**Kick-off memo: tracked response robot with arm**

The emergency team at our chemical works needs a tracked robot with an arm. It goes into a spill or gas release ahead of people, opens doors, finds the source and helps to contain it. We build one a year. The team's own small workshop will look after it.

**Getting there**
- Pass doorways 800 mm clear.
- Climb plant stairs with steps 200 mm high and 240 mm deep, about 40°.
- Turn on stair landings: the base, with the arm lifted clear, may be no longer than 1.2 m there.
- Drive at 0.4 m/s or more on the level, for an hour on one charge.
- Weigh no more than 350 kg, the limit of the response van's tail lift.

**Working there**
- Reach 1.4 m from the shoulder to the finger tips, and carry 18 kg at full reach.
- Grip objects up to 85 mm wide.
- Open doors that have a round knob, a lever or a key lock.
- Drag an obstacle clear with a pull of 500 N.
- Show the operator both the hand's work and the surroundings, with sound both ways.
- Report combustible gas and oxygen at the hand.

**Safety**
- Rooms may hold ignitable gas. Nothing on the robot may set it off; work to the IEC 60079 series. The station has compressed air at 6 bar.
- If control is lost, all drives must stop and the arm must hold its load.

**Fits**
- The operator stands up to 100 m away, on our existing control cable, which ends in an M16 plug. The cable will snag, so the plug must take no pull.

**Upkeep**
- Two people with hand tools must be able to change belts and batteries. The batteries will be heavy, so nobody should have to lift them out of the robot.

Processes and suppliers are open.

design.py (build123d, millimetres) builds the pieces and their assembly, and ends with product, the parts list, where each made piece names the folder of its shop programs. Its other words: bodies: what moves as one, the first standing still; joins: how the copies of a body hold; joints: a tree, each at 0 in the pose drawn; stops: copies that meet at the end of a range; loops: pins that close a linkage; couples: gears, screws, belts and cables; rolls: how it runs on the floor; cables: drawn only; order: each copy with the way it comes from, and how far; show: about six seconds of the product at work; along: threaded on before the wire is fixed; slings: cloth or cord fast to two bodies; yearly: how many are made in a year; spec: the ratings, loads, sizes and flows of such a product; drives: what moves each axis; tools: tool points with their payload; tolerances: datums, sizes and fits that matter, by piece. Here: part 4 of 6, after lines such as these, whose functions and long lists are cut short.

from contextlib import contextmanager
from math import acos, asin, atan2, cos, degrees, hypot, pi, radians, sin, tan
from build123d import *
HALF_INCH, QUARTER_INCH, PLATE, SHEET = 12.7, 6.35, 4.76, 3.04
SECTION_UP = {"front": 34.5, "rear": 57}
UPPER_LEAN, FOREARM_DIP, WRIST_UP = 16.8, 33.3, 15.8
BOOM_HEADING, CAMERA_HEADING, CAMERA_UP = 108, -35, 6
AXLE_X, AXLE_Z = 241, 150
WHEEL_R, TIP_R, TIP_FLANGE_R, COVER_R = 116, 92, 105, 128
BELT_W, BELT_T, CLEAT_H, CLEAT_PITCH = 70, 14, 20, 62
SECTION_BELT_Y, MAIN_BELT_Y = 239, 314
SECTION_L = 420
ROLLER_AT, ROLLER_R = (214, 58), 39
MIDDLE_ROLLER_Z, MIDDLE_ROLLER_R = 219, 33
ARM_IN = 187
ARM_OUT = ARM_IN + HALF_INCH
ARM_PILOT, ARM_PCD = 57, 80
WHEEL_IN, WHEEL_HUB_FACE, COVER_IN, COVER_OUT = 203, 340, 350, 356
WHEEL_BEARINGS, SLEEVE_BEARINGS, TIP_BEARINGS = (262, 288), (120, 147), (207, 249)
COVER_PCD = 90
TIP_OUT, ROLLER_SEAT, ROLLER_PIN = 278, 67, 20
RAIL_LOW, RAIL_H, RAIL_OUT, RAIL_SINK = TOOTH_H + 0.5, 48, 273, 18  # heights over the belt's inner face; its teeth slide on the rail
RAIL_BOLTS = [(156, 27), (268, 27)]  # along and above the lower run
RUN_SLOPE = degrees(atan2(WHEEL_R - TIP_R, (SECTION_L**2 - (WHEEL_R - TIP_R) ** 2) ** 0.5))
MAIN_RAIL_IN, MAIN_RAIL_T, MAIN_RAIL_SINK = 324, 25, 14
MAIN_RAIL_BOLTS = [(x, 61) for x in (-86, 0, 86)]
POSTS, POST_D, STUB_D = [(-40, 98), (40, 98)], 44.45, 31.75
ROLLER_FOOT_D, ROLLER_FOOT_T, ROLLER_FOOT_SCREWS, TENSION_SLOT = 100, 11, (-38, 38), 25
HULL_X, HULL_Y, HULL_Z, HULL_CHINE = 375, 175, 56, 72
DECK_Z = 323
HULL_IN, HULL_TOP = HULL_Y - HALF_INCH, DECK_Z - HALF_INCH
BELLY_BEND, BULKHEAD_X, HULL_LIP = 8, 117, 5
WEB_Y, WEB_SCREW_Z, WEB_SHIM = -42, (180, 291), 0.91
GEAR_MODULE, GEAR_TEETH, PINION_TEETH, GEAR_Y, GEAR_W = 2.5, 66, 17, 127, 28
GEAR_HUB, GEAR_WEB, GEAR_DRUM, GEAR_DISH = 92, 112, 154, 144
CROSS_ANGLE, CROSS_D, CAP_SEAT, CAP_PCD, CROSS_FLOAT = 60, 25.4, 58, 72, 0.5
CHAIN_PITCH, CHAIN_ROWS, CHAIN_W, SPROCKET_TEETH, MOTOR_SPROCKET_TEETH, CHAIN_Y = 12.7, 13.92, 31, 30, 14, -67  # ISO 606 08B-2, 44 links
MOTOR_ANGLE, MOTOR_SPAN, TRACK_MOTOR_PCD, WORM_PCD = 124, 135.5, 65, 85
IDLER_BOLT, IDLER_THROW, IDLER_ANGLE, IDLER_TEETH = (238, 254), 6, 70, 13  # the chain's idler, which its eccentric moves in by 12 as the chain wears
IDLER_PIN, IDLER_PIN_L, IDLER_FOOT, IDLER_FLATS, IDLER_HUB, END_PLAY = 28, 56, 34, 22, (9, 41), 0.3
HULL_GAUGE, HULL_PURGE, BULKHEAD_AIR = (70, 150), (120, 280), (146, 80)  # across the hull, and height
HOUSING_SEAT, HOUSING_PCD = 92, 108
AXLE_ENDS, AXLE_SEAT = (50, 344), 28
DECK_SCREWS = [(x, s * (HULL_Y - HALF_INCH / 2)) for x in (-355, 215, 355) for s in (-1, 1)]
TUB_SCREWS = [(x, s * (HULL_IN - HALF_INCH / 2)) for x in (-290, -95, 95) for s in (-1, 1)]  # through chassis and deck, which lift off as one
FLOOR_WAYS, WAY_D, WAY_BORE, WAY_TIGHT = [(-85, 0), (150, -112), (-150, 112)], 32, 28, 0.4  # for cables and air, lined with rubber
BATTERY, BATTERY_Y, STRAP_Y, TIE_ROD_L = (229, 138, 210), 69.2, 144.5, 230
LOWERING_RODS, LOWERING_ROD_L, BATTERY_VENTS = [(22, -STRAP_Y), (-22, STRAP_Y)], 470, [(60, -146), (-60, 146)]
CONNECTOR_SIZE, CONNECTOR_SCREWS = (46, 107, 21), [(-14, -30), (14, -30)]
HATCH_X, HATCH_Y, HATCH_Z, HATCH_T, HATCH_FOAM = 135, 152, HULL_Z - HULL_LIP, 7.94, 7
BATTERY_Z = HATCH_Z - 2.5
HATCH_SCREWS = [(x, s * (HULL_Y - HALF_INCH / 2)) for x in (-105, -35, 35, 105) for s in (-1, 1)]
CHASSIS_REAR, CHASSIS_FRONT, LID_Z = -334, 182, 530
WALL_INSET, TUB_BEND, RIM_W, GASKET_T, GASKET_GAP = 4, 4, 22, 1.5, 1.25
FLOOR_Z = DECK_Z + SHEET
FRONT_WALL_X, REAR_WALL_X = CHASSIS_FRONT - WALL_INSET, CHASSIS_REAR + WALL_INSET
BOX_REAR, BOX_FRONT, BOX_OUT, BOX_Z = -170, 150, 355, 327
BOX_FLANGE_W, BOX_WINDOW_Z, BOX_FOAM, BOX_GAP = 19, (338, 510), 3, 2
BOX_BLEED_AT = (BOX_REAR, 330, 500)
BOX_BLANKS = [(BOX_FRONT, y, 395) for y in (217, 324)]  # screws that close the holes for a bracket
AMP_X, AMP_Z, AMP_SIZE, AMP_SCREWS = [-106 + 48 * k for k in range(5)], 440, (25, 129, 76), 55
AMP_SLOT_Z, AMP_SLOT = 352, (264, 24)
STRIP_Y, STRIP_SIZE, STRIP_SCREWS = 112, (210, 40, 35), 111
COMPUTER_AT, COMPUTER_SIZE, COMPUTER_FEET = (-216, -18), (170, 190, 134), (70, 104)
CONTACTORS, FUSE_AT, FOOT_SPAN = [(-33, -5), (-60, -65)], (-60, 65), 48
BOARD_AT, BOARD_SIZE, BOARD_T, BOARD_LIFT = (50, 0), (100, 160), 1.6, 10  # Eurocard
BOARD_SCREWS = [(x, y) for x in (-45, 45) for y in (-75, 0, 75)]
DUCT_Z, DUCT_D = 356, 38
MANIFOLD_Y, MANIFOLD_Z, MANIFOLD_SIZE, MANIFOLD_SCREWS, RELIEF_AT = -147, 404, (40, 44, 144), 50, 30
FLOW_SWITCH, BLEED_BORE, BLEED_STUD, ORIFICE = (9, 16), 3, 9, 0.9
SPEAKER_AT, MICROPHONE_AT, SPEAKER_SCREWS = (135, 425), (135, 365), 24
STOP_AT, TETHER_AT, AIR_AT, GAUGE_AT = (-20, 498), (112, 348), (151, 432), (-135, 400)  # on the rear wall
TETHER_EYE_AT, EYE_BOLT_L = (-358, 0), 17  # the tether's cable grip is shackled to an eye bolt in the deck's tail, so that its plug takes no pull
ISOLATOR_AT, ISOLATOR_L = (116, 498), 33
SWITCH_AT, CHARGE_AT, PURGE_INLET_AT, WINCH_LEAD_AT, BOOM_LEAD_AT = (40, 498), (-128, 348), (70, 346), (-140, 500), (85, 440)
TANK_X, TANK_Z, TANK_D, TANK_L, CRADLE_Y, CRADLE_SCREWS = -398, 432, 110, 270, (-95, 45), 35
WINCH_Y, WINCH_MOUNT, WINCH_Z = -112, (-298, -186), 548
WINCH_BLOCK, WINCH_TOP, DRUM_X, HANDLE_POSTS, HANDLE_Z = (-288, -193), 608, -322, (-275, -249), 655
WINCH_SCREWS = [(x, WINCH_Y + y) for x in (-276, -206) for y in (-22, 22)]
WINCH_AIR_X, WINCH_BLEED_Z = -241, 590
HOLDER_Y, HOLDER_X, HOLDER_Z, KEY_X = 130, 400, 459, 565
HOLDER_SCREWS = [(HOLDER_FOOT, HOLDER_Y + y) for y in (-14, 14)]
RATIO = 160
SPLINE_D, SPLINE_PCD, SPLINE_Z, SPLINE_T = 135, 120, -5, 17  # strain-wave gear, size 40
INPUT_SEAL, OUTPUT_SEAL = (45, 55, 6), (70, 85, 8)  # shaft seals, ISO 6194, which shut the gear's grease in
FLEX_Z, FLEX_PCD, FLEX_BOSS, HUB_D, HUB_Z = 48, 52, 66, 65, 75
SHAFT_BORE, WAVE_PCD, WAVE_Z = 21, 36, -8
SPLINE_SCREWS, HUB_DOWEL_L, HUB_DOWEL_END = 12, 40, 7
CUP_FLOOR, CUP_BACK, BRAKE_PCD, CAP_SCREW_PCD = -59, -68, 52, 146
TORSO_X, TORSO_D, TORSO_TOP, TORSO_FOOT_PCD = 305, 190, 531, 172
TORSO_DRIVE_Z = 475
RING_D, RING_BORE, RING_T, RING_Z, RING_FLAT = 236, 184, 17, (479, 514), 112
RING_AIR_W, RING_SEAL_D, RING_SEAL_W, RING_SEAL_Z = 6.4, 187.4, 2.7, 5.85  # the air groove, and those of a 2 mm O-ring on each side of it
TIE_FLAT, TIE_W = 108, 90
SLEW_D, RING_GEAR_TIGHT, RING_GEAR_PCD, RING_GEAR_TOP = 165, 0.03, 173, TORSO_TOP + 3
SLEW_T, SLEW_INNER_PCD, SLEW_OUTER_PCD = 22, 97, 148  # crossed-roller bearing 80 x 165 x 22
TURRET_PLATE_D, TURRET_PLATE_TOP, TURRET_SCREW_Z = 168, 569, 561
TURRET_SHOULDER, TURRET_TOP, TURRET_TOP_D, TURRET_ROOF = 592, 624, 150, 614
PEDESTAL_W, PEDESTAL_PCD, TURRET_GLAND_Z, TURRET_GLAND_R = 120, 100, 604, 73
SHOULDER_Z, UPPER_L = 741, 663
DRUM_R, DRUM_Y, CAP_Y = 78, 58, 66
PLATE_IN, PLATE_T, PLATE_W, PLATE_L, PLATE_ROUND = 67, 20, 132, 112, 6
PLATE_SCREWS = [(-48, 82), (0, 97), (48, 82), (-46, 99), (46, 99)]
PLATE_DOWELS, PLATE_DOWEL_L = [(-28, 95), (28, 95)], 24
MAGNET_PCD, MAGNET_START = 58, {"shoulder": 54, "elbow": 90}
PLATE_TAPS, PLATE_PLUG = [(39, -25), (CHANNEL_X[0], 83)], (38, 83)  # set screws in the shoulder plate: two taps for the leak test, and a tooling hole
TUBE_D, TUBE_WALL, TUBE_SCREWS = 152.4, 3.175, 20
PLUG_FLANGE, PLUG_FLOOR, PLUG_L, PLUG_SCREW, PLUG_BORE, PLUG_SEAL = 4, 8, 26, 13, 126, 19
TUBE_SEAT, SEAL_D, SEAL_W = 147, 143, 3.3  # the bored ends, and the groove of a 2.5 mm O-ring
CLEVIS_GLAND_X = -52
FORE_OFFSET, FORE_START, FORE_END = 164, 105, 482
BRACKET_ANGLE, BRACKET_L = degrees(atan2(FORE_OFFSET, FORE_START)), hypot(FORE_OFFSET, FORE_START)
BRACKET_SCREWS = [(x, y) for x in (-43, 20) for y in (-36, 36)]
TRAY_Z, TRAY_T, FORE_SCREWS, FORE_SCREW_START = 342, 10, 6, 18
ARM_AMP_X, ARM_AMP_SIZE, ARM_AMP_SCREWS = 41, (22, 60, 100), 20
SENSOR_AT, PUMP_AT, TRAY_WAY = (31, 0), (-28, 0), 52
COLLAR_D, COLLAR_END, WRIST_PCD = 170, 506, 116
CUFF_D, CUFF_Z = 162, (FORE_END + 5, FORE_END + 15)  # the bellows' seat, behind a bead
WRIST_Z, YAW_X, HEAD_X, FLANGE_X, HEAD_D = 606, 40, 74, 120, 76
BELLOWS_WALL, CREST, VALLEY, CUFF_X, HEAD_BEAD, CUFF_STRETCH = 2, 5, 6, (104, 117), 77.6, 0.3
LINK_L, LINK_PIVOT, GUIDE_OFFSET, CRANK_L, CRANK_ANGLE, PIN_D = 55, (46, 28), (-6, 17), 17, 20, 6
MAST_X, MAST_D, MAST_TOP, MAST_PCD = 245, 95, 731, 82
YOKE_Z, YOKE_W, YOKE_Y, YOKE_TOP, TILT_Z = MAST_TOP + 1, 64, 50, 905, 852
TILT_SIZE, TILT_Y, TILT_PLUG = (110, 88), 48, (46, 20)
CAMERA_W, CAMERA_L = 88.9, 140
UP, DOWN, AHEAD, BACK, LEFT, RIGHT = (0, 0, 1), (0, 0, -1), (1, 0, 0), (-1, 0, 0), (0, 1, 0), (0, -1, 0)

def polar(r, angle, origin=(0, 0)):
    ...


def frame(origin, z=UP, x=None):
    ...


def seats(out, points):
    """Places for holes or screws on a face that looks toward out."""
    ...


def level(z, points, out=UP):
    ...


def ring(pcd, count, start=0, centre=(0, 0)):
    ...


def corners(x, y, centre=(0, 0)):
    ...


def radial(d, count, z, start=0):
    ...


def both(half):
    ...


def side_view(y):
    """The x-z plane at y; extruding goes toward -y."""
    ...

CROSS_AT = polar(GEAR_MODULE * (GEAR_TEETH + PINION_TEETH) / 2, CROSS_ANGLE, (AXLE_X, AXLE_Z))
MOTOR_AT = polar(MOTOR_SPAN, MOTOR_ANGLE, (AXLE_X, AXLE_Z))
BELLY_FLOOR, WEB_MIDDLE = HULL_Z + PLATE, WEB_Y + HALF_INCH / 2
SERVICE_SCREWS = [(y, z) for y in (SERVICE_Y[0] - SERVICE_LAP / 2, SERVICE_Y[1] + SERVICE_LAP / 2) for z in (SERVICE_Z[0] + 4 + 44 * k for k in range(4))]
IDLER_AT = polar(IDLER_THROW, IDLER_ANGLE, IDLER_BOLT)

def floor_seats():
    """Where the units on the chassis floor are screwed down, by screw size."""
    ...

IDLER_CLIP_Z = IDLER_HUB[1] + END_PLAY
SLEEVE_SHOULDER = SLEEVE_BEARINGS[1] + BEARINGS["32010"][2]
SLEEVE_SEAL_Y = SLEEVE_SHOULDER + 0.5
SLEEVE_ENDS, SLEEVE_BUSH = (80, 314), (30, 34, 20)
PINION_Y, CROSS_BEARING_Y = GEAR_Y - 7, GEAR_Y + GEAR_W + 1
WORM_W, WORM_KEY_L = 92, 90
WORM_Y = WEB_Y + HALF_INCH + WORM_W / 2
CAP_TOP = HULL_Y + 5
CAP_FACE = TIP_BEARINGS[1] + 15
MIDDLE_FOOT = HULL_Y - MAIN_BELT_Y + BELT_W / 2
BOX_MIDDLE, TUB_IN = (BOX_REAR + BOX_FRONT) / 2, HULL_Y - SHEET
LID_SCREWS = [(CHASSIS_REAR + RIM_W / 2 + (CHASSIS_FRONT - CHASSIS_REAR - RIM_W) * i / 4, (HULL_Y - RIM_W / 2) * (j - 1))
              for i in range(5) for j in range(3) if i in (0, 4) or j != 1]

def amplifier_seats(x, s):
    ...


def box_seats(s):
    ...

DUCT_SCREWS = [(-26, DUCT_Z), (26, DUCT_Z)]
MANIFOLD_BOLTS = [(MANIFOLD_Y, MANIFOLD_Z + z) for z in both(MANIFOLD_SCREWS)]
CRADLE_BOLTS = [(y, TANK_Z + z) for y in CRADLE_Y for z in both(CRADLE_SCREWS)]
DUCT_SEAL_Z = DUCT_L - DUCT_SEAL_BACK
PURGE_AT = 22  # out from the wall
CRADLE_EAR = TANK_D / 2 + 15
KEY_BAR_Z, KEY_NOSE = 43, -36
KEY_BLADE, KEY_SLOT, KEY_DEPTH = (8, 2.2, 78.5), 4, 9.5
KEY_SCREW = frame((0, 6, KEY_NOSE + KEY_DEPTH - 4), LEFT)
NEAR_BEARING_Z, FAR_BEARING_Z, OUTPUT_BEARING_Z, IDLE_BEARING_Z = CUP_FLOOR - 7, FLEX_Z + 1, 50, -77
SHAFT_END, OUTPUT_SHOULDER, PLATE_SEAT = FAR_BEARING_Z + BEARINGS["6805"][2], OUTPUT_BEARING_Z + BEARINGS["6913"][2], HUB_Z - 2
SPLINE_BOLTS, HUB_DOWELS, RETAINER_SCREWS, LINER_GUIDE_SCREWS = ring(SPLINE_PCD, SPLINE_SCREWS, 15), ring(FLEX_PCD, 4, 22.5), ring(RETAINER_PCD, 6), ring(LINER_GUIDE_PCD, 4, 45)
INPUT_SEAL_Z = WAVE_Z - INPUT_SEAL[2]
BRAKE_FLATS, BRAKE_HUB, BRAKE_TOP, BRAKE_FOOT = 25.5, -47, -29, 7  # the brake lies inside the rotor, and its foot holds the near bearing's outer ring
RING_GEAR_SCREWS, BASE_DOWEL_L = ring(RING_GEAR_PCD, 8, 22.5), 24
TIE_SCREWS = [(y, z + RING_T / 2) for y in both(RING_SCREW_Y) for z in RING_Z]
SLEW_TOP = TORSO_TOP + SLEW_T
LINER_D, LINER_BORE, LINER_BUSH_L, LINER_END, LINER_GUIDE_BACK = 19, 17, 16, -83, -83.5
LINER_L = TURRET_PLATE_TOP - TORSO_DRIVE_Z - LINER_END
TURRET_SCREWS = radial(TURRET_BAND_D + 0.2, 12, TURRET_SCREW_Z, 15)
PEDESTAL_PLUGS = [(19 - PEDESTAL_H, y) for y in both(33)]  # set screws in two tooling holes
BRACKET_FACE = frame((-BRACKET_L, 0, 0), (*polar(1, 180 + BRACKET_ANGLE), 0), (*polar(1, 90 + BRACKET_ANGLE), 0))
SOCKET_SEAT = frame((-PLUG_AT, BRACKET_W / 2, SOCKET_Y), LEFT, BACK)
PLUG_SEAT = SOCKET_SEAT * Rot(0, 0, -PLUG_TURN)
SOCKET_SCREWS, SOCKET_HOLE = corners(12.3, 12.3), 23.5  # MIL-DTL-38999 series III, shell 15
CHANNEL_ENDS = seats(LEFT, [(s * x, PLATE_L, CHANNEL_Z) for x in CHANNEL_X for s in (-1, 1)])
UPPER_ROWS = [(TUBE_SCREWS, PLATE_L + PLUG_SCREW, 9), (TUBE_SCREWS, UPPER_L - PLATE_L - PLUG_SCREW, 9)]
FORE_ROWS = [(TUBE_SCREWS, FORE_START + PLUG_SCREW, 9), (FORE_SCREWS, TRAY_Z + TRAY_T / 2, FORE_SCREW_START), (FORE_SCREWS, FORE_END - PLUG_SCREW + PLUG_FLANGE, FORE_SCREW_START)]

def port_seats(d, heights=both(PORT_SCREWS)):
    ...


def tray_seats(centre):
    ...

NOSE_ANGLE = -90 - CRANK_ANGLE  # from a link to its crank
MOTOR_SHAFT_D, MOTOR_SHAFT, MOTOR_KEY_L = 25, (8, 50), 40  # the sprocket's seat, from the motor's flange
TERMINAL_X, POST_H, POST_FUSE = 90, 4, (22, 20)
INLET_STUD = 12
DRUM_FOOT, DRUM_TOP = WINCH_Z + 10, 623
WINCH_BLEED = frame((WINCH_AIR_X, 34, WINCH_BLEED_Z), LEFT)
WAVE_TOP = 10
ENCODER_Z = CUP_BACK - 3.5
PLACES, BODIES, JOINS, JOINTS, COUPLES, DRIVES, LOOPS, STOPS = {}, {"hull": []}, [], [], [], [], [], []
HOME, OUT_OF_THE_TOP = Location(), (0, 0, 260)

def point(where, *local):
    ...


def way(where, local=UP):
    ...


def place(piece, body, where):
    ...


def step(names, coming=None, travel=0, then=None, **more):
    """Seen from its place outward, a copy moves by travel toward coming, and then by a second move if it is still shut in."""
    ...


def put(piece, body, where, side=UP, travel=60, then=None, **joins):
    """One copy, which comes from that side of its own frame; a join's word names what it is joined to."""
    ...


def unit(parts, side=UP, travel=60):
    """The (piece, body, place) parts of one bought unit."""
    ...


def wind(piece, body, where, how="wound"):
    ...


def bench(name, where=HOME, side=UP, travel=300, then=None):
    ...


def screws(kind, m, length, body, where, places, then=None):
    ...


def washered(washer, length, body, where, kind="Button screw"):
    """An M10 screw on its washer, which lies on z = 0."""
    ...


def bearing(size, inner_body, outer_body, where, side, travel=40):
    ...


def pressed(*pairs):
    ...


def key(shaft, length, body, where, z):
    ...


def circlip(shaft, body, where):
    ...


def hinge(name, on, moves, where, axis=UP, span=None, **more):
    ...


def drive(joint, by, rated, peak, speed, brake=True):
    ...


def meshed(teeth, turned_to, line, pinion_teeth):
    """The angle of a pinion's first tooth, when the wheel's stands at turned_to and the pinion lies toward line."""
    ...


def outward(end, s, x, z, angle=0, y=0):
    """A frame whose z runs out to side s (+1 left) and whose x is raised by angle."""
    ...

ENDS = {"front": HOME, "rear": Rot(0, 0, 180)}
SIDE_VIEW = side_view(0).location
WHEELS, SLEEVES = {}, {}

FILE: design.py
END_WALL = Plane.YZ.offset(HULL_X).location
GAUGES = {name: end * END_WALL * frame((*HULL_GAUGE, -PLATE), DOWN) for name, end in ENDS.items()}  # every transducer's port opens to the outside air
FLOW_SWITCHES = {}


def fit_outlet(name, body, where, wall, then=None):
    """A purge outlet in a thin wall: the valve outside, and on its stud the switch that proves its flow."""
    put("Bleed valve", body, where, UP, BLEED_STUD + 1)
    FLOW_SWITCHES[name] = where * frame((0, 0, -wall), DOWN)
    put("Flow switch", body, FLOW_SWITCHES[name], UP, BLEED_STUD, then)


def hand_of(name, s):
    return "left" if s * (1 if name == "front" else -1) > 0 else "right"


def weld_hull():
    belly = put("Hull belly", "hull", HOME)
    walls = [put("Bulkhead", "hull", end * Plane.YZ.offset(BULKHEAD_X).location, LEFT, 270, weld=belly) for end in ENDS.values()]
    sides = [put("Hull side", "hull", end * side_view(HALF_INCH / 2 - HULL_Y).location, UP, 30, weld=[belly, *walls]) for end in ENDS.values()]
    for x, y in TUB_SCREWS:
        put("Deck cleat", "hull", frame((x, y, HULL_TOP), AHEAD), LEFT, 30, weld=sides[y > 0])


def fit_main_rail(end):
    """On the -y side of that end's frame."""
    face = end * side_view(-MAIN_RAIL_IN).location
    inside = end * side_view(-HULL_IN).location
    with bench(f"rail bracket {len(PLACES.get('Rail bracket', [])) + 1}", face, UP, 60):
        bracket = put("Rail bracket", "hull", face)
        for x, z in POSTS:
            put("Rail post", "hull", outward(end, -1, x, z), DOWN, 30, weld=bracket)
    screws("Button screw", 10, 30, "hull", inside, level(0, POSTS, DOWN))
    put("Main rail", "hull", face, UP, 30)
    for spot in level(MAIN_RAIL_T - MAIN_RAIL_SINK, MAIN_RAIL_BOLTS):
        washered("Washer", 25, "hull", face * spot, "Hex bolt")
    seat = outward(end, -1, 0, MIDDLE_ROLLER_Z, y=MAIN_BELT_Y - BELT_W / 2)
    put("Middle axle", "hull", seat, UP, 30)
    for x in ROLLER_FOOT_SCREWS:
        washered("Washer", 25, "hull", seat * Pos(x, 0, MIDDLE_FOOT + ROLLER_FOOT_T))
    return fit_roller("Middle roller", hand_of("front" if end is HOME else "rear", -1) + " middle roller", "hull", seat)


def fit_roller(piece, name, carrier, seat):
    wheel = put(piece, name, seat, UP, 75)
    washered("Wide washer", 20, carrier, seat * Pos(0, 0, ROLLER_SEAT))
    hinge(name, carrier, name, seat * Pos(0, 0, BELT_W / 2))
    return wheel


def axle_frame(name, s, turned=False):
    return outward(ENDS[name], s, AXLE_X, AXLE_Z, SECTION_UP[name] * turned)


def fit_sleeve(name, s):
    """The housing, sleeve and gear at one end of an axle."""
    section, fixed, axle = f"{name} section", axle_frame(name, s), axle_frame(name, s, True)
    housing = put("Axle housing", "hull", fixed, DOWN, 30, OUT_OF_THE_TOP)
    screws("Flat screw", 6, 25, "hull", fixed, level(HULL_Y, ring(HOUSING_PCD, 6, 30)))
    races = [bearing("32010", section, "hull", axle * Pos(0, 0, SLEEVE_BEARINGS[0]), DOWN, 20)]
    put("Sleeve spacer", section, axle, UP, 40)
    races.append(bearing("32010", section, "hull", axle * frame((0, 0, SLEEVE_SHOULDER), DOWN), DOWN, 30))
    put("Sleeve seal", "hull", fixed * Pos(0, 0, SLEEVE_SEAL_Y), UP, 10, press=housing)
    with bench(f"{name} {hand_of(name, s)} sleeve", axle, UP, 100):
        tube = SLEEVES[name, s] = put("Section sleeve", section, axle)
        if s < 0:
            put("Axle bush", section, axle * Pos(0, 0, SLEEVE_ENDS[0]), DOWN, 25, press=tube)
    pressed(*[pair for inner, outer in races for pair in ((inner, tube), (outer, housing))])
    wheel_gear = put("Section gear", section, axle, DOWN, 78)
    put("Locknut M40", section, axle * frame((0, 0, GEAR_HUB), DOWN), UP, 15)
    return wheel_gear


def fit_drives(name, gears):
    """One housing's track drive, on its -y side, and the drive of its pair of sections."""
    end, section, cross, motor, idler = ENDS[name], f"{name} section", f"{name} cross shaft", f"{name} track motor", f"{name} idler"
    body, axle = f"{name} {hand_of(name, -1)} wheel", axle_frame(name, -1)
    put("Drive axle", body, axle, UP, 280)
    big = put("Axle sprocket", body, axle, DOWN, 35)
    washered("Wide washer", 20, body, axle * frame((0, 0, AXLE_ENDS[0]), DOWN))

    web = end * side_view(WEB_Y).location
    track, worm = web * Pos(*MOTOR_AT, -HALF_INCH), web * Pos(*CROSS_AT, -HALF_INCH)
    phase = meshed(GEAR_TEETH, SECTION_UP[name], CROSS_ANGLE, PINION_TEETH)
    shaft = outward(end, 1, *CROSS_AT, phase)
    with bench(f"{name} motors", end, UP, 260):
        put("Drive web", "hull", web)
        with bench(motor, track, DOWN, 55):
            track_motor = unit([("Track motor", "hull", track), ("Track motor shaft", motor, track)])
            key(MOTOR_SHAFT_D, MOTOR_KEY_L, motor, track, sum(MOTOR_SHAFT) / 2)
        screws("Cap screw", 6, 25, "hull", web, level(0, ring(TRACK_MOTOR_PCD, 4, 0, MOTOR_AT)))
        small = put("Motor sprocket", motor, track, UP, 45)
        washered("Wide washer", 20, motor, track * Pos(0, 0, MOTOR_SHAFT[1]))
        worm_motor = unit([("Section motor", "hull", worm), ("Worm wheel", cross, shaft * Pos(0, 0, WORM_Y))], DOWN, 20)
        screws("Cap screw", 8, 25, "hull", web, level(0, ring(WORM_PCD, 4, 45, CROSS_AT)))
        pin = web * Pos(*IDLER_AT, 0) * Rot(0, 0, IDLER_ANGLE)
        with bench(idler, pin, UP, 20):
            put("Idler eccentric", "hull", pin)
            jockey = put("Idler sprocket", idler, pin, UP, IDLER_PIN_L)
            circlip(IDLER_PIN, "hull", pin * Pos(0, 0, IDLER_CLIP_Z))
        washered("Washer", 70, "hull", web * Pos(*IDLER_BOLT, IDLER_PIN_L), "Hex bolt")
    for x in (BULKHEAD_X + QUARTER_INCH, HULL_X - PLATE - WEB_SHIM):
        put("Web shim", "hull", end * Plane.YZ.offset(x).location, LEFT, 145)
    screws("Button screw", 6, 20, "hull", end, seats(AHEAD, [(HULL_X, WEB_MIDDLE, z) for z in WEB_SCREW_Z]))
    screws("Flat screw", 6, 20, "hull", end, seats(BACK, [(BULKHEAD_X, WEB_MIDDLE, z) for z in WEB_SCREW_Z]))
    chain = wind("Chain", "hull", end * side_view(CHAIN_Y).location, "threaded")
    with bench(f"{name} cross shaft", shaft, UP, 360):
        spindle = put("Cross shaft", cross, shaft)
        key(CROSS_D, WORM_KEY_L, cross, shaft, WORM_Y)
    for s in (-1, 1):
        pinion = put("Section pinion", cross, outward(end, s, *CROSS_AT, phase), UP, 60)
        seat = outward(end, s, *CROSS_AT)
        with bench(f"{name} shaft cap {s + 2}", seat, UP, 32):
            cap = put("Shaft cap", "hull", seat)
            inner, outer = bearing("NJ2204", cross, "hull", seat * Pos(0, 0, CROSS_BEARING_Y), DOWN, 22)
        pressed((inner, spindle), (outer, cap))
        screws("Flat screw", 5, 16, "hull", seat, level(CAP_TOP, ring(CAP_PCD, 4)))
    wall = end * END_WALL
    put("Service gasket", "hull", wall, UP, 10)
    put("Service cover", "hull", wall * Pos(0, 0, GASKET_GAP), UP, 10)
    screws("Button screw", 5, 12, "hull", wall, level(GASKET_GAP + PLATE, SERVICE_SCREWS))

    up = SECTION_UP[name]
    hinge(section, "hull", section, end * Pos(AXLE_X, 0, AXLE_Z), RIGHT, (-45 - up, 80 - up))
    hinge(cross, "hull", cross, end * Pos(CROSS_AT[0], 0, CROSS_AT[1]), RIGHT)
    hinge(motor, "hull", motor, Pos(point(track)), LEFT)
    hinge(idler, "hull", idler, Pos(point(pin, 0, 0, sum(IDLER_HUB) / 2)), LEFT)
    COUPLES.append({"follows": cross, "drive": section, "ratio": -GEAR_TEETH / PINION_TEETH, "between": [pinion, gears[1]]})
    COUPLES.append({"follows": motor, "drive": body, "between": [small, big], "belt": chain})
    COUPLES.append({"follows": idler, "drive": body, "between": [jockey, big], "belt": chain, "crossed": True})
    drive(section, worm_motor, 850, 1000, 10)  # the worm holds it, not a brake
    drive(body, track_motor, 200, 300, 240)  # 0.5 m/s on the level


def fit_corner(name, s):
    """The track section and the main wheel on one sleeve."""
    end, section, corner = ENDS[name], f"{name} section", f"{name} {hand_of(name, s)}"
    axle, spin = axle_frame(name, s, True), axle_frame(name, s)
    flat = lambda y: end * Pos(AXLE_X, s * y, AXLE_Z) * SIDE_VIEW * Rot(0, 0, SECTION_UP[name])  # the section as seen from -y
    arm, out = flat(ARM_IN + HALF_INCH / 2), (0, 0, -s)
    tip, idler = axle * Pos(SECTION_L, 0, 0), frame(point(flat(SECTION_BELT_Y - BELT_W / 2), *ROLLER_AT, 0), way(axle))
    with bench(f"{corner} section", axle, UP, 165):
        put("Section arm", section, arm)
        stub = put("Tip axle", section, tip, UP, 15)
        washered("Washer", 20, section, tip * frame((0, 0, ARM_IN), DOWN))
        put("Roller axle", section, idler, UP, 15)
        washered("Washer", 30, section, idler * frame((0, 0, ARM_IN - SECTION_BELT_Y + BELT_W / 2), DOWN))
        run = Rot(0, 0, RUN_SLOPE) * Pos(0, -WHEEL_R, 0)
        put("Section rail", section, flat((ARM_OUT + RAIL_OUT) / 2) * run, out, 20)
        for spot in level(0, RAIL_BOLTS, out):
            washered("Washer", 70, section, flat(RAIL_OUT - RAIL_SINK) * run * spot, "Hex bolt")
        with bench(f"{corner} tip wheel", tip, UP, 70):
            tip_wheel = put("Tip wheel", f"{corner} tip", tip)
            for z, side in zip(TIP_BEARINGS, (DOWN, UP)):
                inner, outer = bearing("6205", section, f"{corner} tip", tip * Pos(0, 0, z), side, 30)
                pressed((inner, stub), (outer, tip_wheel))
                if side is DOWN:
                    put("Tip spacer", section, tip, UP, 60)
        put("Hub cap", section, tip, UP, 20)
        washered("Wide washer", 30, section, tip * Pos(0, 0, CAP_FACE + 10))
        fit_roller("Section roller", f"{corner} roller", section, idler)
    screws("Cap screw", 10, 22, section, axle, level(ARM_OUT, ring(ARM_PCD, 6)))

    body = f"{corner} wheel"
    with bench(f"{corner} drum", axle, UP, 150):
        drum = WHEELS[corner] = put("Main wheel", body, spin)
        for z, side in zip(WHEEL_BEARINGS, (DOWN, UP)):
            inner, outer = bearing("6008", section, body, spin * Pos(0, 0, z), side, 75)
            pressed((inner, SLEEVES[name, s]), (outer, drum))
            if side is DOWN:
                put("Wheel spacer", section, spin, UP, 75)
    put("Locknut M40", section, axle * Pos(0, 0, WHEEL_BEARINGS[1] + 15), UP, 50)
    if s < 0:
        put("Drive hub", body, spin, UP, 40)
        washered("Wide washer", 20, body, spin * Pos(0, 0, AXLE_ENDS[1]))
    hinge(body, "hull", body, Pos(point(axle, 0, 0, WHEEL_BEARINGS[1])), LEFT)
    hinge(f"{corner} tip", section, f"{corner} tip", Pos(point(tip, 0, 0, SECTION_BELT_Y)), LEFT)
    belt = wind("Section belt", section, flat(SECTION_BELT_Y))  # endless: it is slipped on from the side with its roller off
    COUPLES.append({"follows": f"{corner} tip", "drive": body, "between": [tip_wheel, drum], "belt": belt})


def close_track(name):
    """The main belt and the covers on the side that this end's motor drives."""
    other, hand = "rear" if name == "front" else "front", hand_of(name, -1)
    belt = wind("Main belt", "hull", ENDS[name] * side_view(-MAIN_BELT_Y).location)  # endless, and slipped on likewise
    driven, idle = axle_frame(name, -1), axle_frame(other, 1)
    put("Drive cover", f"{name} {hand} wheel", driven, UP, 15)
    screws("Flat screw", 6, 30, f"{name} {hand} wheel", driven, level(COVER_OUT, ring(COVER_PCD, 6)))
    put("Plain cover", f"{other} {hand} wheel", idle, UP, 30)
    COUPLES.append({"follows": f"{other} {hand} wheel", "drive": f"{name} {hand} wheel", "between": [WHEELS[f"{other} {hand}"], WHEELS[f"{name} {hand}"]], "belt": belt})


def fit_batteries():
    under, top, foot = HATCH_Z - HATCH_T, BATTERY_Z + BATTERY[2], HATCH_Z + 1
    with bench("batteries", HOME, DOWN, LOWERING_ROD_L + 10):
        put("Tray gasket", "hull", HOME, UP, 10, glue=put("Battery tray", "hull", HOME))
        for spot in BATTERY_VENTS:
            put("Hose barb", "hull", Pos(*spot, HATCH_Z), UP, 10)
        for y in both(BATTERY_Y):
            put("Battery", "hull", Pos(0, y, BATTERY_Z), UP, 20)
        for y in both(STRAP_Y):
            put("Tie rod", "hull", Pos(0, y, under + TIE_ROD_L), UP, 20)
        with bench("battery bar", HOME, UP, BATTERY[2] + 20):
            put("Battery bar", "hull", Pos(0, 0, top))
            for spot in LOWERING_RODS:
                put("Lowering rod", "hull", Pos(*spot, foot + LOWERING_ROD_L), UP, BATTERY[2] + 10)
                put("Lock nut", "hull", frame((*spot, foot + 8), DOWN), UP, 10)
        for y in both(STRAP_Y):
            put("Nut", "hull", Pos(0, y, top + QUARTER_INCH), UP, 15)
        put("Battery connector", "hull", Pos(0, 0, top + QUARTER_INCH), UP, 10)
        screws("Button screw", 5, 25, "hull", HOME, level(top + QUARTER_INCH + CONNECTOR_SIZE[2] - 2, CONNECTOR_SCREWS))
        put("Post fuse", "hull", Pos(-TERMINAL_X, BATTERY_Y, top + POST_H), UP, 12)
    for spot in LOWERING_RODS:
        for k in (2, 1):  # locked against each other, as the rod's head and its end stop
            put("Nut", "hull", Pos(*spot, foot + LOWERING_ROD_L - 1 - 5.2 * k), UP, 15)
    screws("Flat screw", 6, 16, "hull", HOME, level(under, HATCH_SCREWS, DOWN))


def fit_cartridge(joint, case, output, where, out, housing):
    """Gear, motor, brake and encoder of one axis; where is the housing's frame and out the output's."""
    rotor = f"{joint} rotor"
    put("Input seal", case, where * Pos(0, 0, INPUT_SEAL_Z), UP, 75, press=housing)
    put("Circular spline", case, where, UP, 70)
    screws("Cap screw", 8, 25, case, where, level(SPLINE_Z + SPLINE_T, SPLINE_BOLTS))
    with bench(f"{joint} motor", where, DOWN, 215):
        cup = put("Motor cup", case, where)
        inner, outer = bearing("6805", rotor, case, where * Pos(0, 0, NEAR_BEARING_Z), UP, 55)
        unit([("Brake", case, where), ("Brake disc", rotor, where)], UP, 45)
        screws("Cap screw", 3, 12, case, where, level(CUP_FLOOR + BRAKE_FOOT, ring(BRAKE_PCD, 3, 30)))
        stator = put("Stator", case, where, UP, 35, glue=cup)
        with bench(f"{joint} shaft", where, UP, 60):
            shaft = put("Rotor shaft", rotor, where)
            magnet = put("Rotor", rotor, where, DOWN, 55, glue=shaft)
        circlip(25, rotor, where * frame((0, 0, NEAR_BEARING_Z), DOWN))
        _, code = unit([("Encoder head", case, where), ("Encoder ring", rotor, where)], DOWN, 12)
        screws("Button screw", 3, 8, case, where, level(ENCODER_Z, ring(BRAKE_PCD, 3, 90), DOWN))
    screws("Cap screw", 4, 12, case, where, level(4.5 - CAP_Y, ring(CAP_SCREW_PCD, 8, 22.5), DOWN))
    wave = put("Wave generator", rotor, where, UP, 70)
    screws("Cap screw", 4, 25, rotor, where, level(WAVE_TOP, ring(WAVE_PCD, 4)))
    flex = put("Flexspline", output, out, UP, 70)
    far, _ = bearing("6805", rotor, output, where * Pos(0, 0, FAR_BEARING_Z), UP, 15)
    put("Wave spring", output, where * Pos(0, 0, SHAFT_END), UP, 10)
    with bench(f"{joint} hub", where, UP, 20):
        hub = put("Output hub", output, out)
        for x, y in HUB_DOWELS:
            put("Dowel 6x40", output, out * Pos(x, y, HUB_Z + HUB_DOWEL_END - HUB_DOWEL_L), UP, 40, press=hub)
    pressed((inner, shaft), (outer, cup), (far, shaft))
    JOINS.append([code, shaft, "glue"])
    hinge(rotor, case, rotor, where)
    COUPLES.append({"follows": rotor, "drive": joint, "ratio": -RATIO if case != "forearm" else RATIO, "between": [wave, flex], "unit": True})
    return cup, hub, (stator, magnet)


def close_drum(joint, case, where, cup, hub):
    with bench(f"{joint} cap", where, UP, 30):
        cap = put("Output cap", case, where)
        seat = where * Pos(0, 0, OUTPUT_BEARING_Z)
        inner, outer = bearing("6913", "upper arm", case, seat, DOWN, 15)
        put("Bearing retainer", case, seat, DOWN, 10)
        screws("Button screw", 4, 10, case, seat, level(-SHEET, RETAINER_SCREWS, DOWN))
        put("Output seal", case, where * Pos(0, 0, CAP_Y + 6 - OUTPUT_SEAL[2]), UP, 10, press=cap)
    screws("Cap screw", 4, 12, case, where, level(CAP_Y - 4.5, ring(CAP_SCREW_PCD, 8, 22.5)))
    put("Seal collar", "upper arm", where, UP, 25, press=hub)
    boss, _ = bearing("6816", case, "upper arm", where * Pos(0, 0, IDLE_BEARING_Z), DOWN, 12)
    pressed((inner, hub), (outer, cap), (boss, cup))


TORSO = Pos(TORSO_X, 0, 0)
BOOM = TORSO * Rot(0, 0, BOOM_HEADING)
SHOULDER = frame((TORSO_X, 0, SHOULDER_Z), LEFT, UP)
UPPER = Pos(TORSO_X, 0, SHOULDER_Z) * Rot(0, -UPPER_LEAN, 0)
UPPER_TOP = UPPER * Pos(0, 0, UPPER_L) * Rot(180, 0, 0)
ELBOW = Pos(point(UPPER_TOP)) * Rot(0, FOREARM_DIP - BRACKET_ANGLE, 0) * frame((0, 0, 0), LEFT, BACK)
FOREARM = ELBOW * BRACKET_FACE * Pos(0, 0, -FORE_START)
WRIST = Pos(point(FOREARM, 0, 0, WRIST_Z)) * Rot(0, FOREARM_DIP - WRIST_UP, 0)
HAND = WRIST * Pos(FLANGE_X, 0, 0)
PAN = Pos(point(BOOM, MAST_X, 0, 0)) * Rot(0, 0, CAMERA_HEADING)
TILT = PAN * Pos(0, 0, TILT_Z) * Rot(0, -CAMERA_UP, 0) * frame((0, 0, 0), LEFT, BACK)
CAMERA = TILT * frame((0, (TILT_SIZE[1] + CAMERA_W) / 2, 0), BACK, UP)
FRONT_WALL, REAR_WALL = Plane.YZ.offset(FRONT_WALL_X).location, Plane.YZ.offset(REAR_WALL_X + PLATE).location
BOARD = Pos(*BOARD_AT, FLOOR_Z + BOARD_LIFT)


def fit_boom_ring(name, z, seals):
    where = BOOM * Pos(0, 0, z)
    with bench(f"{name} boom ring", where, UP, RING_GEAR_TOP + 6 - z):
        hoop_ = put("Boom ring", "boom", where)
        put("Boom bush", "boom", where, UP, 20, glue=hoop_)  # retaining compound, which also seals round the air hole
        for height in seals:
            put("Boom O-ring", "boom", where * Pos(0, 0, RING_T / 2 + height), (0, 0, 1 if height > 0 else -1), 5)


def fit_deck():
    with bench("deck", HOME, UP, 30):
        with bench("torso"):
            housing = put("Torso housing", "hull", TORSO)
            where = TORSO * Pos(0, 0, TORSO_DRIVE_Z)
            *_, motor = fit_cartridge("torso", "hull", "turret", where, where, housing)
            fit_boom_ring("lower", RING_Z[0], both(RING_SEAL_Z))
            wheel = put("Ring gear", "hull", TORSO, UP, 40, press=housing)
            screws("Cap screw", 4, 45, "hull", TORSO, level(RING_GEAR_TOP, RING_GEAR_SCREWS))
            fit_boom_ring("upper", RING_Z[1], ())
            tie = BOOM * frame((-TIE_FLAT, 0, 0), BACK, RIGHT)
            put("Ring tie", "boom", tie, UP, 10)
            screws("Flat screw", 4, 12, "boom", tie, level(PLATE, TIE_SCREWS))
            race, _ = unit([("Slewing ring outer", "hull", TORSO), ("Slewing ring inner", "turret", TORSO)], UP, 25)
            pressed((race, wheel))
            for spot in ring(TORSO_FOOT_PCD, 2, 90):
                put("Dowel 8x24", "hull", TORSO * Pos(*spot, DECK_Z - BASE_DOWEL_L / 2), DOWN, 15, press=housing)
            screws("Cap screw", 5, 25, "hull", TORSO, level(SLEW_TOP - 6, ring(SLEW_OUTER_PCD, 10)))
            plate = put("Turret plate", "turret", TORSO, UP, 15)
            screws("Cap screw", 5, 25, "turret", TORSO, level(TURRET_PLATE_TOP - 6, ring(SLEW_INNER_PCD, 10)))
            screws("Cap screw", 8, 50, "turret", TORSO, level(TURRET_PLATE_TOP - 7, ring(FLEX_PCD, 8)))
            top = TORSO * Pos(0, 0, TURRET_PLATE_TOP)
            with bench("liner", top, UP, LINER_L + 5):
                put("Liner", "turret", top, DOWN, LINER_BUSH_L + 4, glue=put("Liner bush", "turret", top, press=plate))
            put("Liner guide", "hull", where, DOWN, 95)
            screws("Cap screw", 4, 25, "hull", where, level(LINER_GUIDE_BACK, LINER_GUIDE_SCREWS, DOWN))
        put("Deck gasket", "hull", HOME, DOWN, 10, glue=put("Deck", "hull", HOME, DOWN, 20))
        screws("Cap screw", 6, 25, "hull", TORSO, level(HULL_TOP, ring(TORSO_FOOT_PCD, 8, 22.5), DOWN))
    screws("Flat screw", 6, 22, "hull", HOME, level(DECK_Z, DECK_SCREWS))
    put("Tether eye", "hull", Pos(*TETHER_EYE_AT, DECK_Z), UP, EYE_BOLT_L + 1)
    hinge("torso", "hull", "turret", TORSO * Pos(0, 0, SLEW_TOP), UP, (-160, 160))
    drive("torso", motor, 380, 840, 30)


AMPLIFIERS = [Pos(x, s * HULL_Y, AMP_Z) * frame((0, 0, 0), (0, s, 0), (-s, 0, 0)) for s in (-1, 1) for x in AMP_X]
TANK = Pos(TANK_X, -15, TANK_Z) * frame((0, 0, 0), LEFT)


def on_rear_wall(at):
    return REAR_WALL * frame((*at, -PLATE), DOWN)


def fit_chassis():
    with bench("chassis", HOME, UP, 260):
        tub = put("Chassis tub", "hull", HOME)
        walls = [put("Front wall", "hull", FRONT_WALL, UP, 15, weld=tub), put("Rear wall", "hull", REAR_WALL, DOWN, 15, weld=tub)]
        put("Chassis rim", "hull", HOME, UP, 15, weld=[tub, *walls])
        for s in (-1, 1):
            wind("Slot edging", "hull", frame((BOX_MIDDLE, s * HULL_Y, AMP_SLOT_Z), (0, s, 0)), "opened")
        for where in AMPLIFIERS:
            put("Amplifier", "hull", where, UP, 15)
        for s in (-1, 1):
            screws("Button screw", 4, 10, "hull", HOME, [p for x in AMP_X for p in amplifier_seats(x, s)], OUT_OF_THE_TOP)
            side = HOME if s > 0 else Pos(2 * BOX_MIDDLE, 0, 0) * Rot(0, 0, 180)
            with bench(f"side box {s + 2}", side, LEFT, 90):
                box = put("Side box", "hull", side)
                plates = [put("Box plate", "hull", side * Pos(0, 0, z), coming, 15, weld=box) for z, coming in ((BOX_Z, DOWN), (LID_Z - SHEET, UP))]
                flange = put("Box flange", "hull", side * side_view(HULL_Y + BOX_GAP + QUARTER_INCH).location, UP, 15, weld=[box, *plates])
                put("Box gasket", "hull", side * side_view(HULL_Y + BOX_GAP).location, UP, 10, glue=flange)
                fit_outlet(f"side box {s + 2}", "hull", side * frame(BOX_BLEED_AT, BACK), SHEET, (s * 100, -s * 200, 0))
                screws("Button screw", 4, 8, "hull", side, seats(AHEAD, BOX_BLANKS))
            screws("Button screw", 5, 10, "hull", HOME, box_seats(s), OUT_OF_THE_TOP)
        manifold = FRONT_WALL * Pos(MANIFOLD_Y, MANIFOLD_Z, 0)
        put("Air manifold", "hull", manifold, UP, 15)
        screws("Button screw", 6, 16, "hull", FRONT_WALL, level(-PLATE, MANIFOLD_BOLTS, DOWN), OUT_OF_THE_TOP)
        put("Purge valve", "hull", manifold * frame((0, MANIFOLD_SIZE[2] / 2, PURGE_AT), LEFT), UP, 10)
        put("Relief valve", "hull", manifold * Pos(0, RELIEF_AT, MANIFOLD_SIZE[0]), UP, 10)
        put("Grommet", "hull", FRONT_WALL * frame((*SPEAKER_AT, -PLATE), DOWN), UP, 25, OUT_OF_THE_TOP, press=walls[0])
        put("Speaker", "hull", FRONT_WALL * Pos(*SPEAKER_AT, 0), UP, 15)
        screws("Button screw", 4, 8, "hull", FRONT_WALL, level(3, corners(SPEAKER_SCREWS, SPEAKER_SCREWS, SPEAKER_AT)))
        put("Microphone", "hull", FRONT_WALL * Pos(*MICROPHONE_AT, 0), UP, 15)
        put("Gland M12", "hull", FRONT_WALL * Pos(*BOOM_LEAD_AT, 0), UP, 15)
        put("Gland M12", "hull", on_rear_wall(WINCH_LEAD_AT), UP, 15)
        put("Gland M25", "hull", on_rear_wall(AIR_AT), UP, 15)
        with bench("purge inlet", on_rear_wall(PURGE_INLET_AT), UP, 20):
            put("Purge inlet", "hull", on_rear_wall(PURGE_INLET_AT))
            put("Restrictor", "hull", on_rear_wall(PURGE_INLET_AT) * frame((0, 0, -INLET_STUD), DOWN), UP, 10)
        put("Tether socket", "hull", on_rear_wall(TETHER_AT), UP, 15)
        put("Charging socket", "hull", on_rear_wall(CHARGE_AT), UP, 15)
        for piece, at in (("Stop button", STOP_AT), ("Key switch", SWITCH_AT)):
            put(piece, "hull", on_rear_wall(at), UP, 50)
            put("Panel nut", "hull", REAR_WALL * Pos(*at, 0), UP, 25, OUT_OF_THE_TOP)
        GAUGES["chassis"] = REAR_WALL * Pos(*GAUGE_AT, 0)
        put("Transducer", "hull", GAUGES["chassis"], UP, 25, OUT_OF_THE_TOP)
        with bench("air supply", HOME, BACK, 40):
            tank = put("Air tank", "hull", TANK)
            for y in CRADLE_Y:
                cradle = Pos(TANK_X, y, TANK_Z) * SIDE_VIEW
                put("Tank cradle", "hull", cradle, (0, 0, 1 if y < 0 else -1), 120, clamp=tank)
                screws("Cap screw", 6, 25, "hull", cradle, seats(LEFT, [(-CRADLE_EAR, 14, 0)]))
            put("Regulator", "hull", TANK * Pos(0, 0, TANK_L / 2 + 12), UP, 15)
        screws("Button screw", 6, 16, "hull", REAR_WALL, level(0, CRADLE_BOLTS), OUT_OF_THE_TOP)
    for s in (-1, 1):
        screws("Cap screw", 6, 30, "hull", HOME, level(FLOOR_Z, [(x, y) for x, y in TUB_SCREWS if s * y > 0]), (0, -s * 40, 200))
    for x, y in FLOOR_WAYS:
        put("Floor grommet", "hull", Pos(x, y, FLOOR_Z), UP, 20, (-x / 4, -y / 4, 200), press="Deck-1")
    duct = FRONT_WALL * Pos(0, DUCT_Z, -PLATE)
    with bench("duct", duct, DOWN, 65, OUT_OF_THE_TOP):
        put("Duct", "hull", duct)
        put("Duct O-ring", "hull", duct * Pos(0, 0, DUCT_SEAL_Z), UP, 8)
    screws("Button screw", 4, 8, "hull", duct, level(-4, [(x, 0) for x, _ in DUCT_SCREWS], DOWN), OUT_OF_THE_TOP)
    put("Computer", "hull", Pos(*COMPUTER_AT, FLOOR_Z), UP, 210)
    screws("Button screw", 5, 16, "hull", HOME, level(FLOOR_Z + 3, floor_seats()[5]))
    put("Isolator", "hull", on_rear_wall(ISOLATOR_AT), DOWN, 55, OUT_OF_THE_TOP)
    put("Panel nut", "hull", on_rear_wall(ISOLATOR_AT), UP, 30)
    for spot in CONTACTORS:
        put("Contactor", "hull", Pos(*spot, FLOOR_Z), UP, 210)
    put("Main fuse", "hull", Pos(*FUSE_AT, FLOOR_Z), UP, 210)
    for s in (-1, 1):
        put("Terminal strip", "hull", Pos(BOX_MIDDLE, s * STRIP_Y, FLOOR_Z), UP, 210)
    screws("Button screw", 4, 16, "hull", HOME, level(FLOOR_Z + 3, floor_seats()[4]))
    for x, y in floor_seats()[3]:
        put("Standoff", "hull", Pos(x, y, FLOOR_Z), UP, 15)
    put("Safety board", "hull", BOARD, UP, 200)
    screws("Button screw", 3, 6, "hull", BOARD, level(BOARD_T, BOARD_SCREWS))

def fit_lid():
    put("Lid gasket", "hull", HOME, UP, 10)
    with bench("lid", HOME, UP, 25):
        put("Lid", "hull", HOME)
        put("Winch mount", "hull", HOME, UP, 10)
        drum = Pos(DRUM_X, WINCH_Y, 0)
        winch = unit([("Winch", "hull", Pos(0, WINCH_Y, 0)), ("Winch drum", "winch drum", drum)], UP, 10)
        screws("Button screw", 6, 35, "hull", HOME, level(LID_Z - PLATE, WINCH_SCREWS, DOWN))
        put("Bleed valve", "hull", Pos(0, WINCH_Y, 0) * WINCH_BLEED, UP, 10)
        FLOW_SWITCHES["winch"] = frame((WINCH_AIR_X, WINCH_Y, LID_Z - PLATE), DOWN)
        put("Stud flow switch", "hull", FLOW_SWITCHES["winch"], UP, 10)
    screws("Flat screw", 5, 12, "hull", HOME, level(LID_Z, LID_SCREWS))
    hinge("winch", "hull", "winch drum", drum * Pos(0, 0, DRUM_FOOT))
    drive("winch", winch, 15, 30, 180)  # the worm holds it, not a brake
    with bench("winch handle", HOME, UP, 35):
        bar = put("Winch handle", "hull", Pos(0, WINCH_Y, 0))
        for x in HANDLE_POSTS:
            put("Dowel 8x80", "hull", Pos(x, WINCH_Y, HANDLE_Z + 8 - 80), DOWN, 15, press=bar, rests=winch[0])
    holder = put("Tool holder", "hull", Pos(0, HOLDER_Y, 0), UP, 5)
    screws("Button screw", 6, 16, "hull", HOME, level(DECK_Z + QUARTER_INCH, HOLDER_SCREWS))
    with bench("key tool", HOME, UP, 110):
        hang = Pos(KEY_X, HOLDER_Y, HOLDER_Z)
        stem = put("Key tool", "hull", hang, rests=holder)
        put("Door key", "hull", hang * frame((0, 0, KEY_NOSE + KEY_DEPTH), DOWN), UP, 15)
        screws("Set screw", 4, 4, "hull", hang, [KEY_SCREW * Pos(0, 0, KEY_BLADE[1] / 2 + 4 - 6)])
        put("Dowel 8x40", "hull", hang * frame((-20, 0, KEY_BAR_Z), AHEAD), UP, 40, press=stem)


def fit_plates(joint, piece, end, far):
    """The plates at one end of the upper arm; far is the side, in that end's frame, of the gear's output."""
    driven, free = (end * frame((0, s * PLATE_IN, 0), (0, s, 0), (-s, 0, 0)) for s in (far, -far))
    put("Drive plate", "upper arm", driven, UP, 15)
    screws("Flat screw", 8, 50, "upper arm", driven, level(PLATE_T, ring(FLEX_PCD, 8)))
    screws("Cap screw", 6, 30, "upper arm", driven, level(PLATE_T - 6.5, PLATE_SCREWS))
    with bench(f"{joint} plate", free, UP, 15):
        put(piece, "upper arm", free)
        magnet = free * Rot(0, 0, MAGNET_START[joint])
        put("Angle ring", "upper arm", magnet, DOWN, 15)
        screws("Cap screw", 4, 8, "upper arm", magnet, level(PLATE_T - 4.5, ring(MAGNET_PCD, 3)))
        screws("Set screw", 8, 8, "upper arm", free, level(PLATE_T - 0.5, [(0, 0)]))
        screws("Set screw", 8, 6, "upper arm", free, [mouth * Pos(0, 0, -3) for mouth in CHANNEL_ENDS])
        if joint == "shoulder":
            screws("Set screw", 4, 4, "upper arm", free, level(PLATE_T, [*PLATE_TAPS, PLATE_PLUG]))
    screws("Cap screw", 6, 30, "upper arm", free, level(PLATE_T - 6.5, PLATE_SCREWS[: 5 if joint == "shoulder" else 3]))


def seal_plug(body, where, z):
    name = place("O-ring", body, where * Pos(0, 0, z + PLUG_SEAL + SEAL_W / 2))
    step([name], way(where), 12)


def fit_arm():
    with bench("shoulder", HOME, UP, 50):
        housing = put("Shoulder housing", "turret", SHOULDER)
        cup, hub, motor = fit_cartridge("shoulder", "turret", "upper arm", SHOULDER, UPPER * frame((0, 0, 0), LEFT), housing)
        close_drum("shoulder", "turret", SHOULDER, cup, hub)
        screws("Set screw", 5, 6, "turret", SHOULDER, level(-DRUM_Y, PEDESTAL_PLUGS, DOWN))
        for spot in ring(PEDESTAL_PCD, 2):
            put("Dowel 10x24", "turret", TORSO * Pos(*spot, TURRET_ROOF), DOWN, 16, press=housing)
        put("Turret", "turret", TORSO, DOWN, 15)
        screws("Cap screw", 8, 22, "turret", TORSO, level(TURRET_ROOF, ring(PEDESTAL_PCD, 8, 22.5), DOWN))
        put("Gland M16", "turret", TORSO * frame((-TURRET_GLAND_R, 0, TURRET_GLAND_Z), BACK), UP, 30)
    screws("Flat screw", 6, 20, "turret", TORSO, TURRET_SCREWS)
    hinge("shoulder", "turret", "upper arm", SHOULDER, UP, (UPPER_LEAN - 85, UPPER_LEAN + 95))
    drive("shoulder", motor, 520, 840, 20)

    with bench("upper arm", UPPER, UP, 30):
        put("Upper tube", "upper arm", UPPER)
        for k, end in enumerate((UPPER, UPPER_TOP)):
            with bench(f"clevis {k + 1}", end, DOWN, 30):
                clevis, s = put("Clevis", "upper arm", end), 1 - 2 * k
                for x, z in PLATE_DOWELS:
                    put("Dowel 10x24", "upper arm", end * frame((x, s * (PLATE_IN - PLATE_DOWEL_L / 2), z), (0, s, 0)), UP, 20, press=clevis)
                seal_plug("upper arm", end, PLATE_L)
                put("Gland M16", "upper arm", end * frame((CLEVIS_GLAND_X, 0, PLATE_L), DOWN), UP, 12)
        for row in UPPER_ROWS:
            screws("Button screw", 4, 8, "upper arm", UPPER, radial(TUBE_D, *row))
    fit_plates("shoulder", "Shoulder plate", UPPER, 1)

    with bench("elbow", UPPER, UP, 30):
        housing = put("Elbow housing", "forearm", ELBOW)
        cup, hub, motor = fit_cartridge("elbow", "forearm", "upper arm", ELBOW, UPPER_TOP * frame((0, 0, 0), RIGHT), housing)
        close_drum("elbow", "forearm", ELBOW, cup, hub)
        put("Elbow socket", "forearm", ELBOW * SOCKET_SEAT, UP, 12)
        screws("Button screw", 3, 10, "forearm", ELBOW * SOCKET_SEAT, level(3, SOCKET_SCREWS))
        put("Elbow plug", "forearm", ELBOW * PLUG_SEAT, UP, 15)
        with bench("forearm plug", FOREARM, UP, 10):
            put("Forearm plug", "forearm", FOREARM)
            put("Arm amplifier", "forearm", FOREARM * Pos(ARM_AMP_X, 0, FORE_START + PLUG_FLOOR), UP, 20)
            screws("Flat screw", 4, 16, "forearm", FOREARM, level(FORE_START, [(ARM_AMP_X, y) for y in both(ARM_AMP_SCREWS)], DOWN))
        screws("Cap screw", 8, 22, "forearm", FOREARM, level(FORE_START + PLUG_FLOOR, BRACKET_SCREWS))
        seal_plug("forearm", FOREARM, FORE_START)
    fit_plates("elbow", "Elbow plate", UPPER_TOP, -1)
    bent = 90 + UPPER_LEAN + FOREARM_DIP  # from the straight arm
    hinge("elbow", "upper arm", "forearm", ELBOW, UP, (round(-58 - bent, 1), round(172 - bent, 1)))  # from the plug near the upper tube to the bellows near it
    drive("elbow", motor, 380, 840, 30)

    put("Forearm tube", "forearm", FOREARM, UP, 110)
    screws("Button screw", 4, 8, "forearm", FOREARM, radial(TUBE_D, *FORE_ROWS[0]))
    with bench("gas sensor", FOREARM, UP, 240):
        put("Sensor tray", "forearm", FOREARM)
        for piece, at in (("Gas sensor", SENSOR_AT), ("Sample pump", PUMP_AT)):
            put(piece, "forearm", FOREARM * Pos(*at, TRAY_Z), DOWN, 10)
            screws("Cap screw", 4, 12, "forearm", FOREARM, level(TRAY_Z + TRAY_T - 4.5, tray_seats(at)))
    screws("Button screw", 4, 8, "forearm", FOREARM, radial(TUBE_D, *FORE_ROWS[1]))
    put("Port cover", "forearm", FOREARM, BACK, 10)
    screws("Button screw", 3, 6, "forearm", FOREARM, port_seats(TUBE_D + 2 * SHEET))
    with bench("collar", FOREARM, UP, 30):
        put("Wrist collar", "forearm", FOREARM)
        seal_plug("forearm", FOREARM * Rot(180, 0, 0), -FORE_END - PLUG_FLANGE)
    screws("Button screw", 4, 8, "forearm", FOREARM, radial(TUBE_D, *FORE_ROWS[2]))


TOOL_FACE = HAND * frame((0, 0, 0), AHEAD)


def fit_wrist():
    base, cross, head, flange = unit([("Wrist base", "forearm", FOREARM), ("Wrist cross", "wrist cross", WRIST), ("Wrist head", "wrist head", WRIST), ("Wrist flange", "hand", TOOL_FACE)], UP, 130)
    for x, y in ring(WRIST_PCD, 6, 30):
        screws("Cap screw", 5, 16, "forearm", FOREARM, level(COLLAR_END + 8, [(x, y)]), way(FOREARM, (x, y, 0)))
    bellows = put("Bellows", "wrist head", FOREARM, UP, 260, clamp=head)
    for piece, body, where in (("Large clip", "forearm", FOREARM * Pos(0, 0, sum(CUFF_Z) / 2) * Rot(0, 0, 180)),
                               ("Small clip", "wrist head", WRIST * frame((sum(CUFF_X) / 2 + 1, 0, 0), AHEAD, UP))):
        JOINS.append([wind(piece, body, where, "opened"), bellows, "clamp"])
    hinge("wrist pitch", "forearm", "wrist cross", WRIST, RIGHT, (-90 - WRIST_UP, 90 - WRIST_UP))
    hinge("wrist yaw", "wrist cross", "wrist head", WRIST * Pos(YAW_X, 0, 0), UP, (-90, 90))
    hinge("wrist roll", "wrist head", "hand", HAND, AHEAD, (-180, 180))
    # all three motors lie in the base, and work the joints through rods and a shaft inside the unit
    # pitch and yaw are held to half the unit's speed, for the air that the bellows draws
    drive("wrist pitch", (base, cross), 55, 90, 22.5)
    drive("wrist yaw", (cross, head), 55, 90, 22.5)
    drive("wrist roll", (head, flange), 20, 35, 60)


FINGERS = {"left": HAND, "right": HAND * Rot(180, 0, 0)}


def nose_x(angle):
    return polar(CRANK_L, angle + NOSE_ANGLE, LINK_PIVOT)[0]
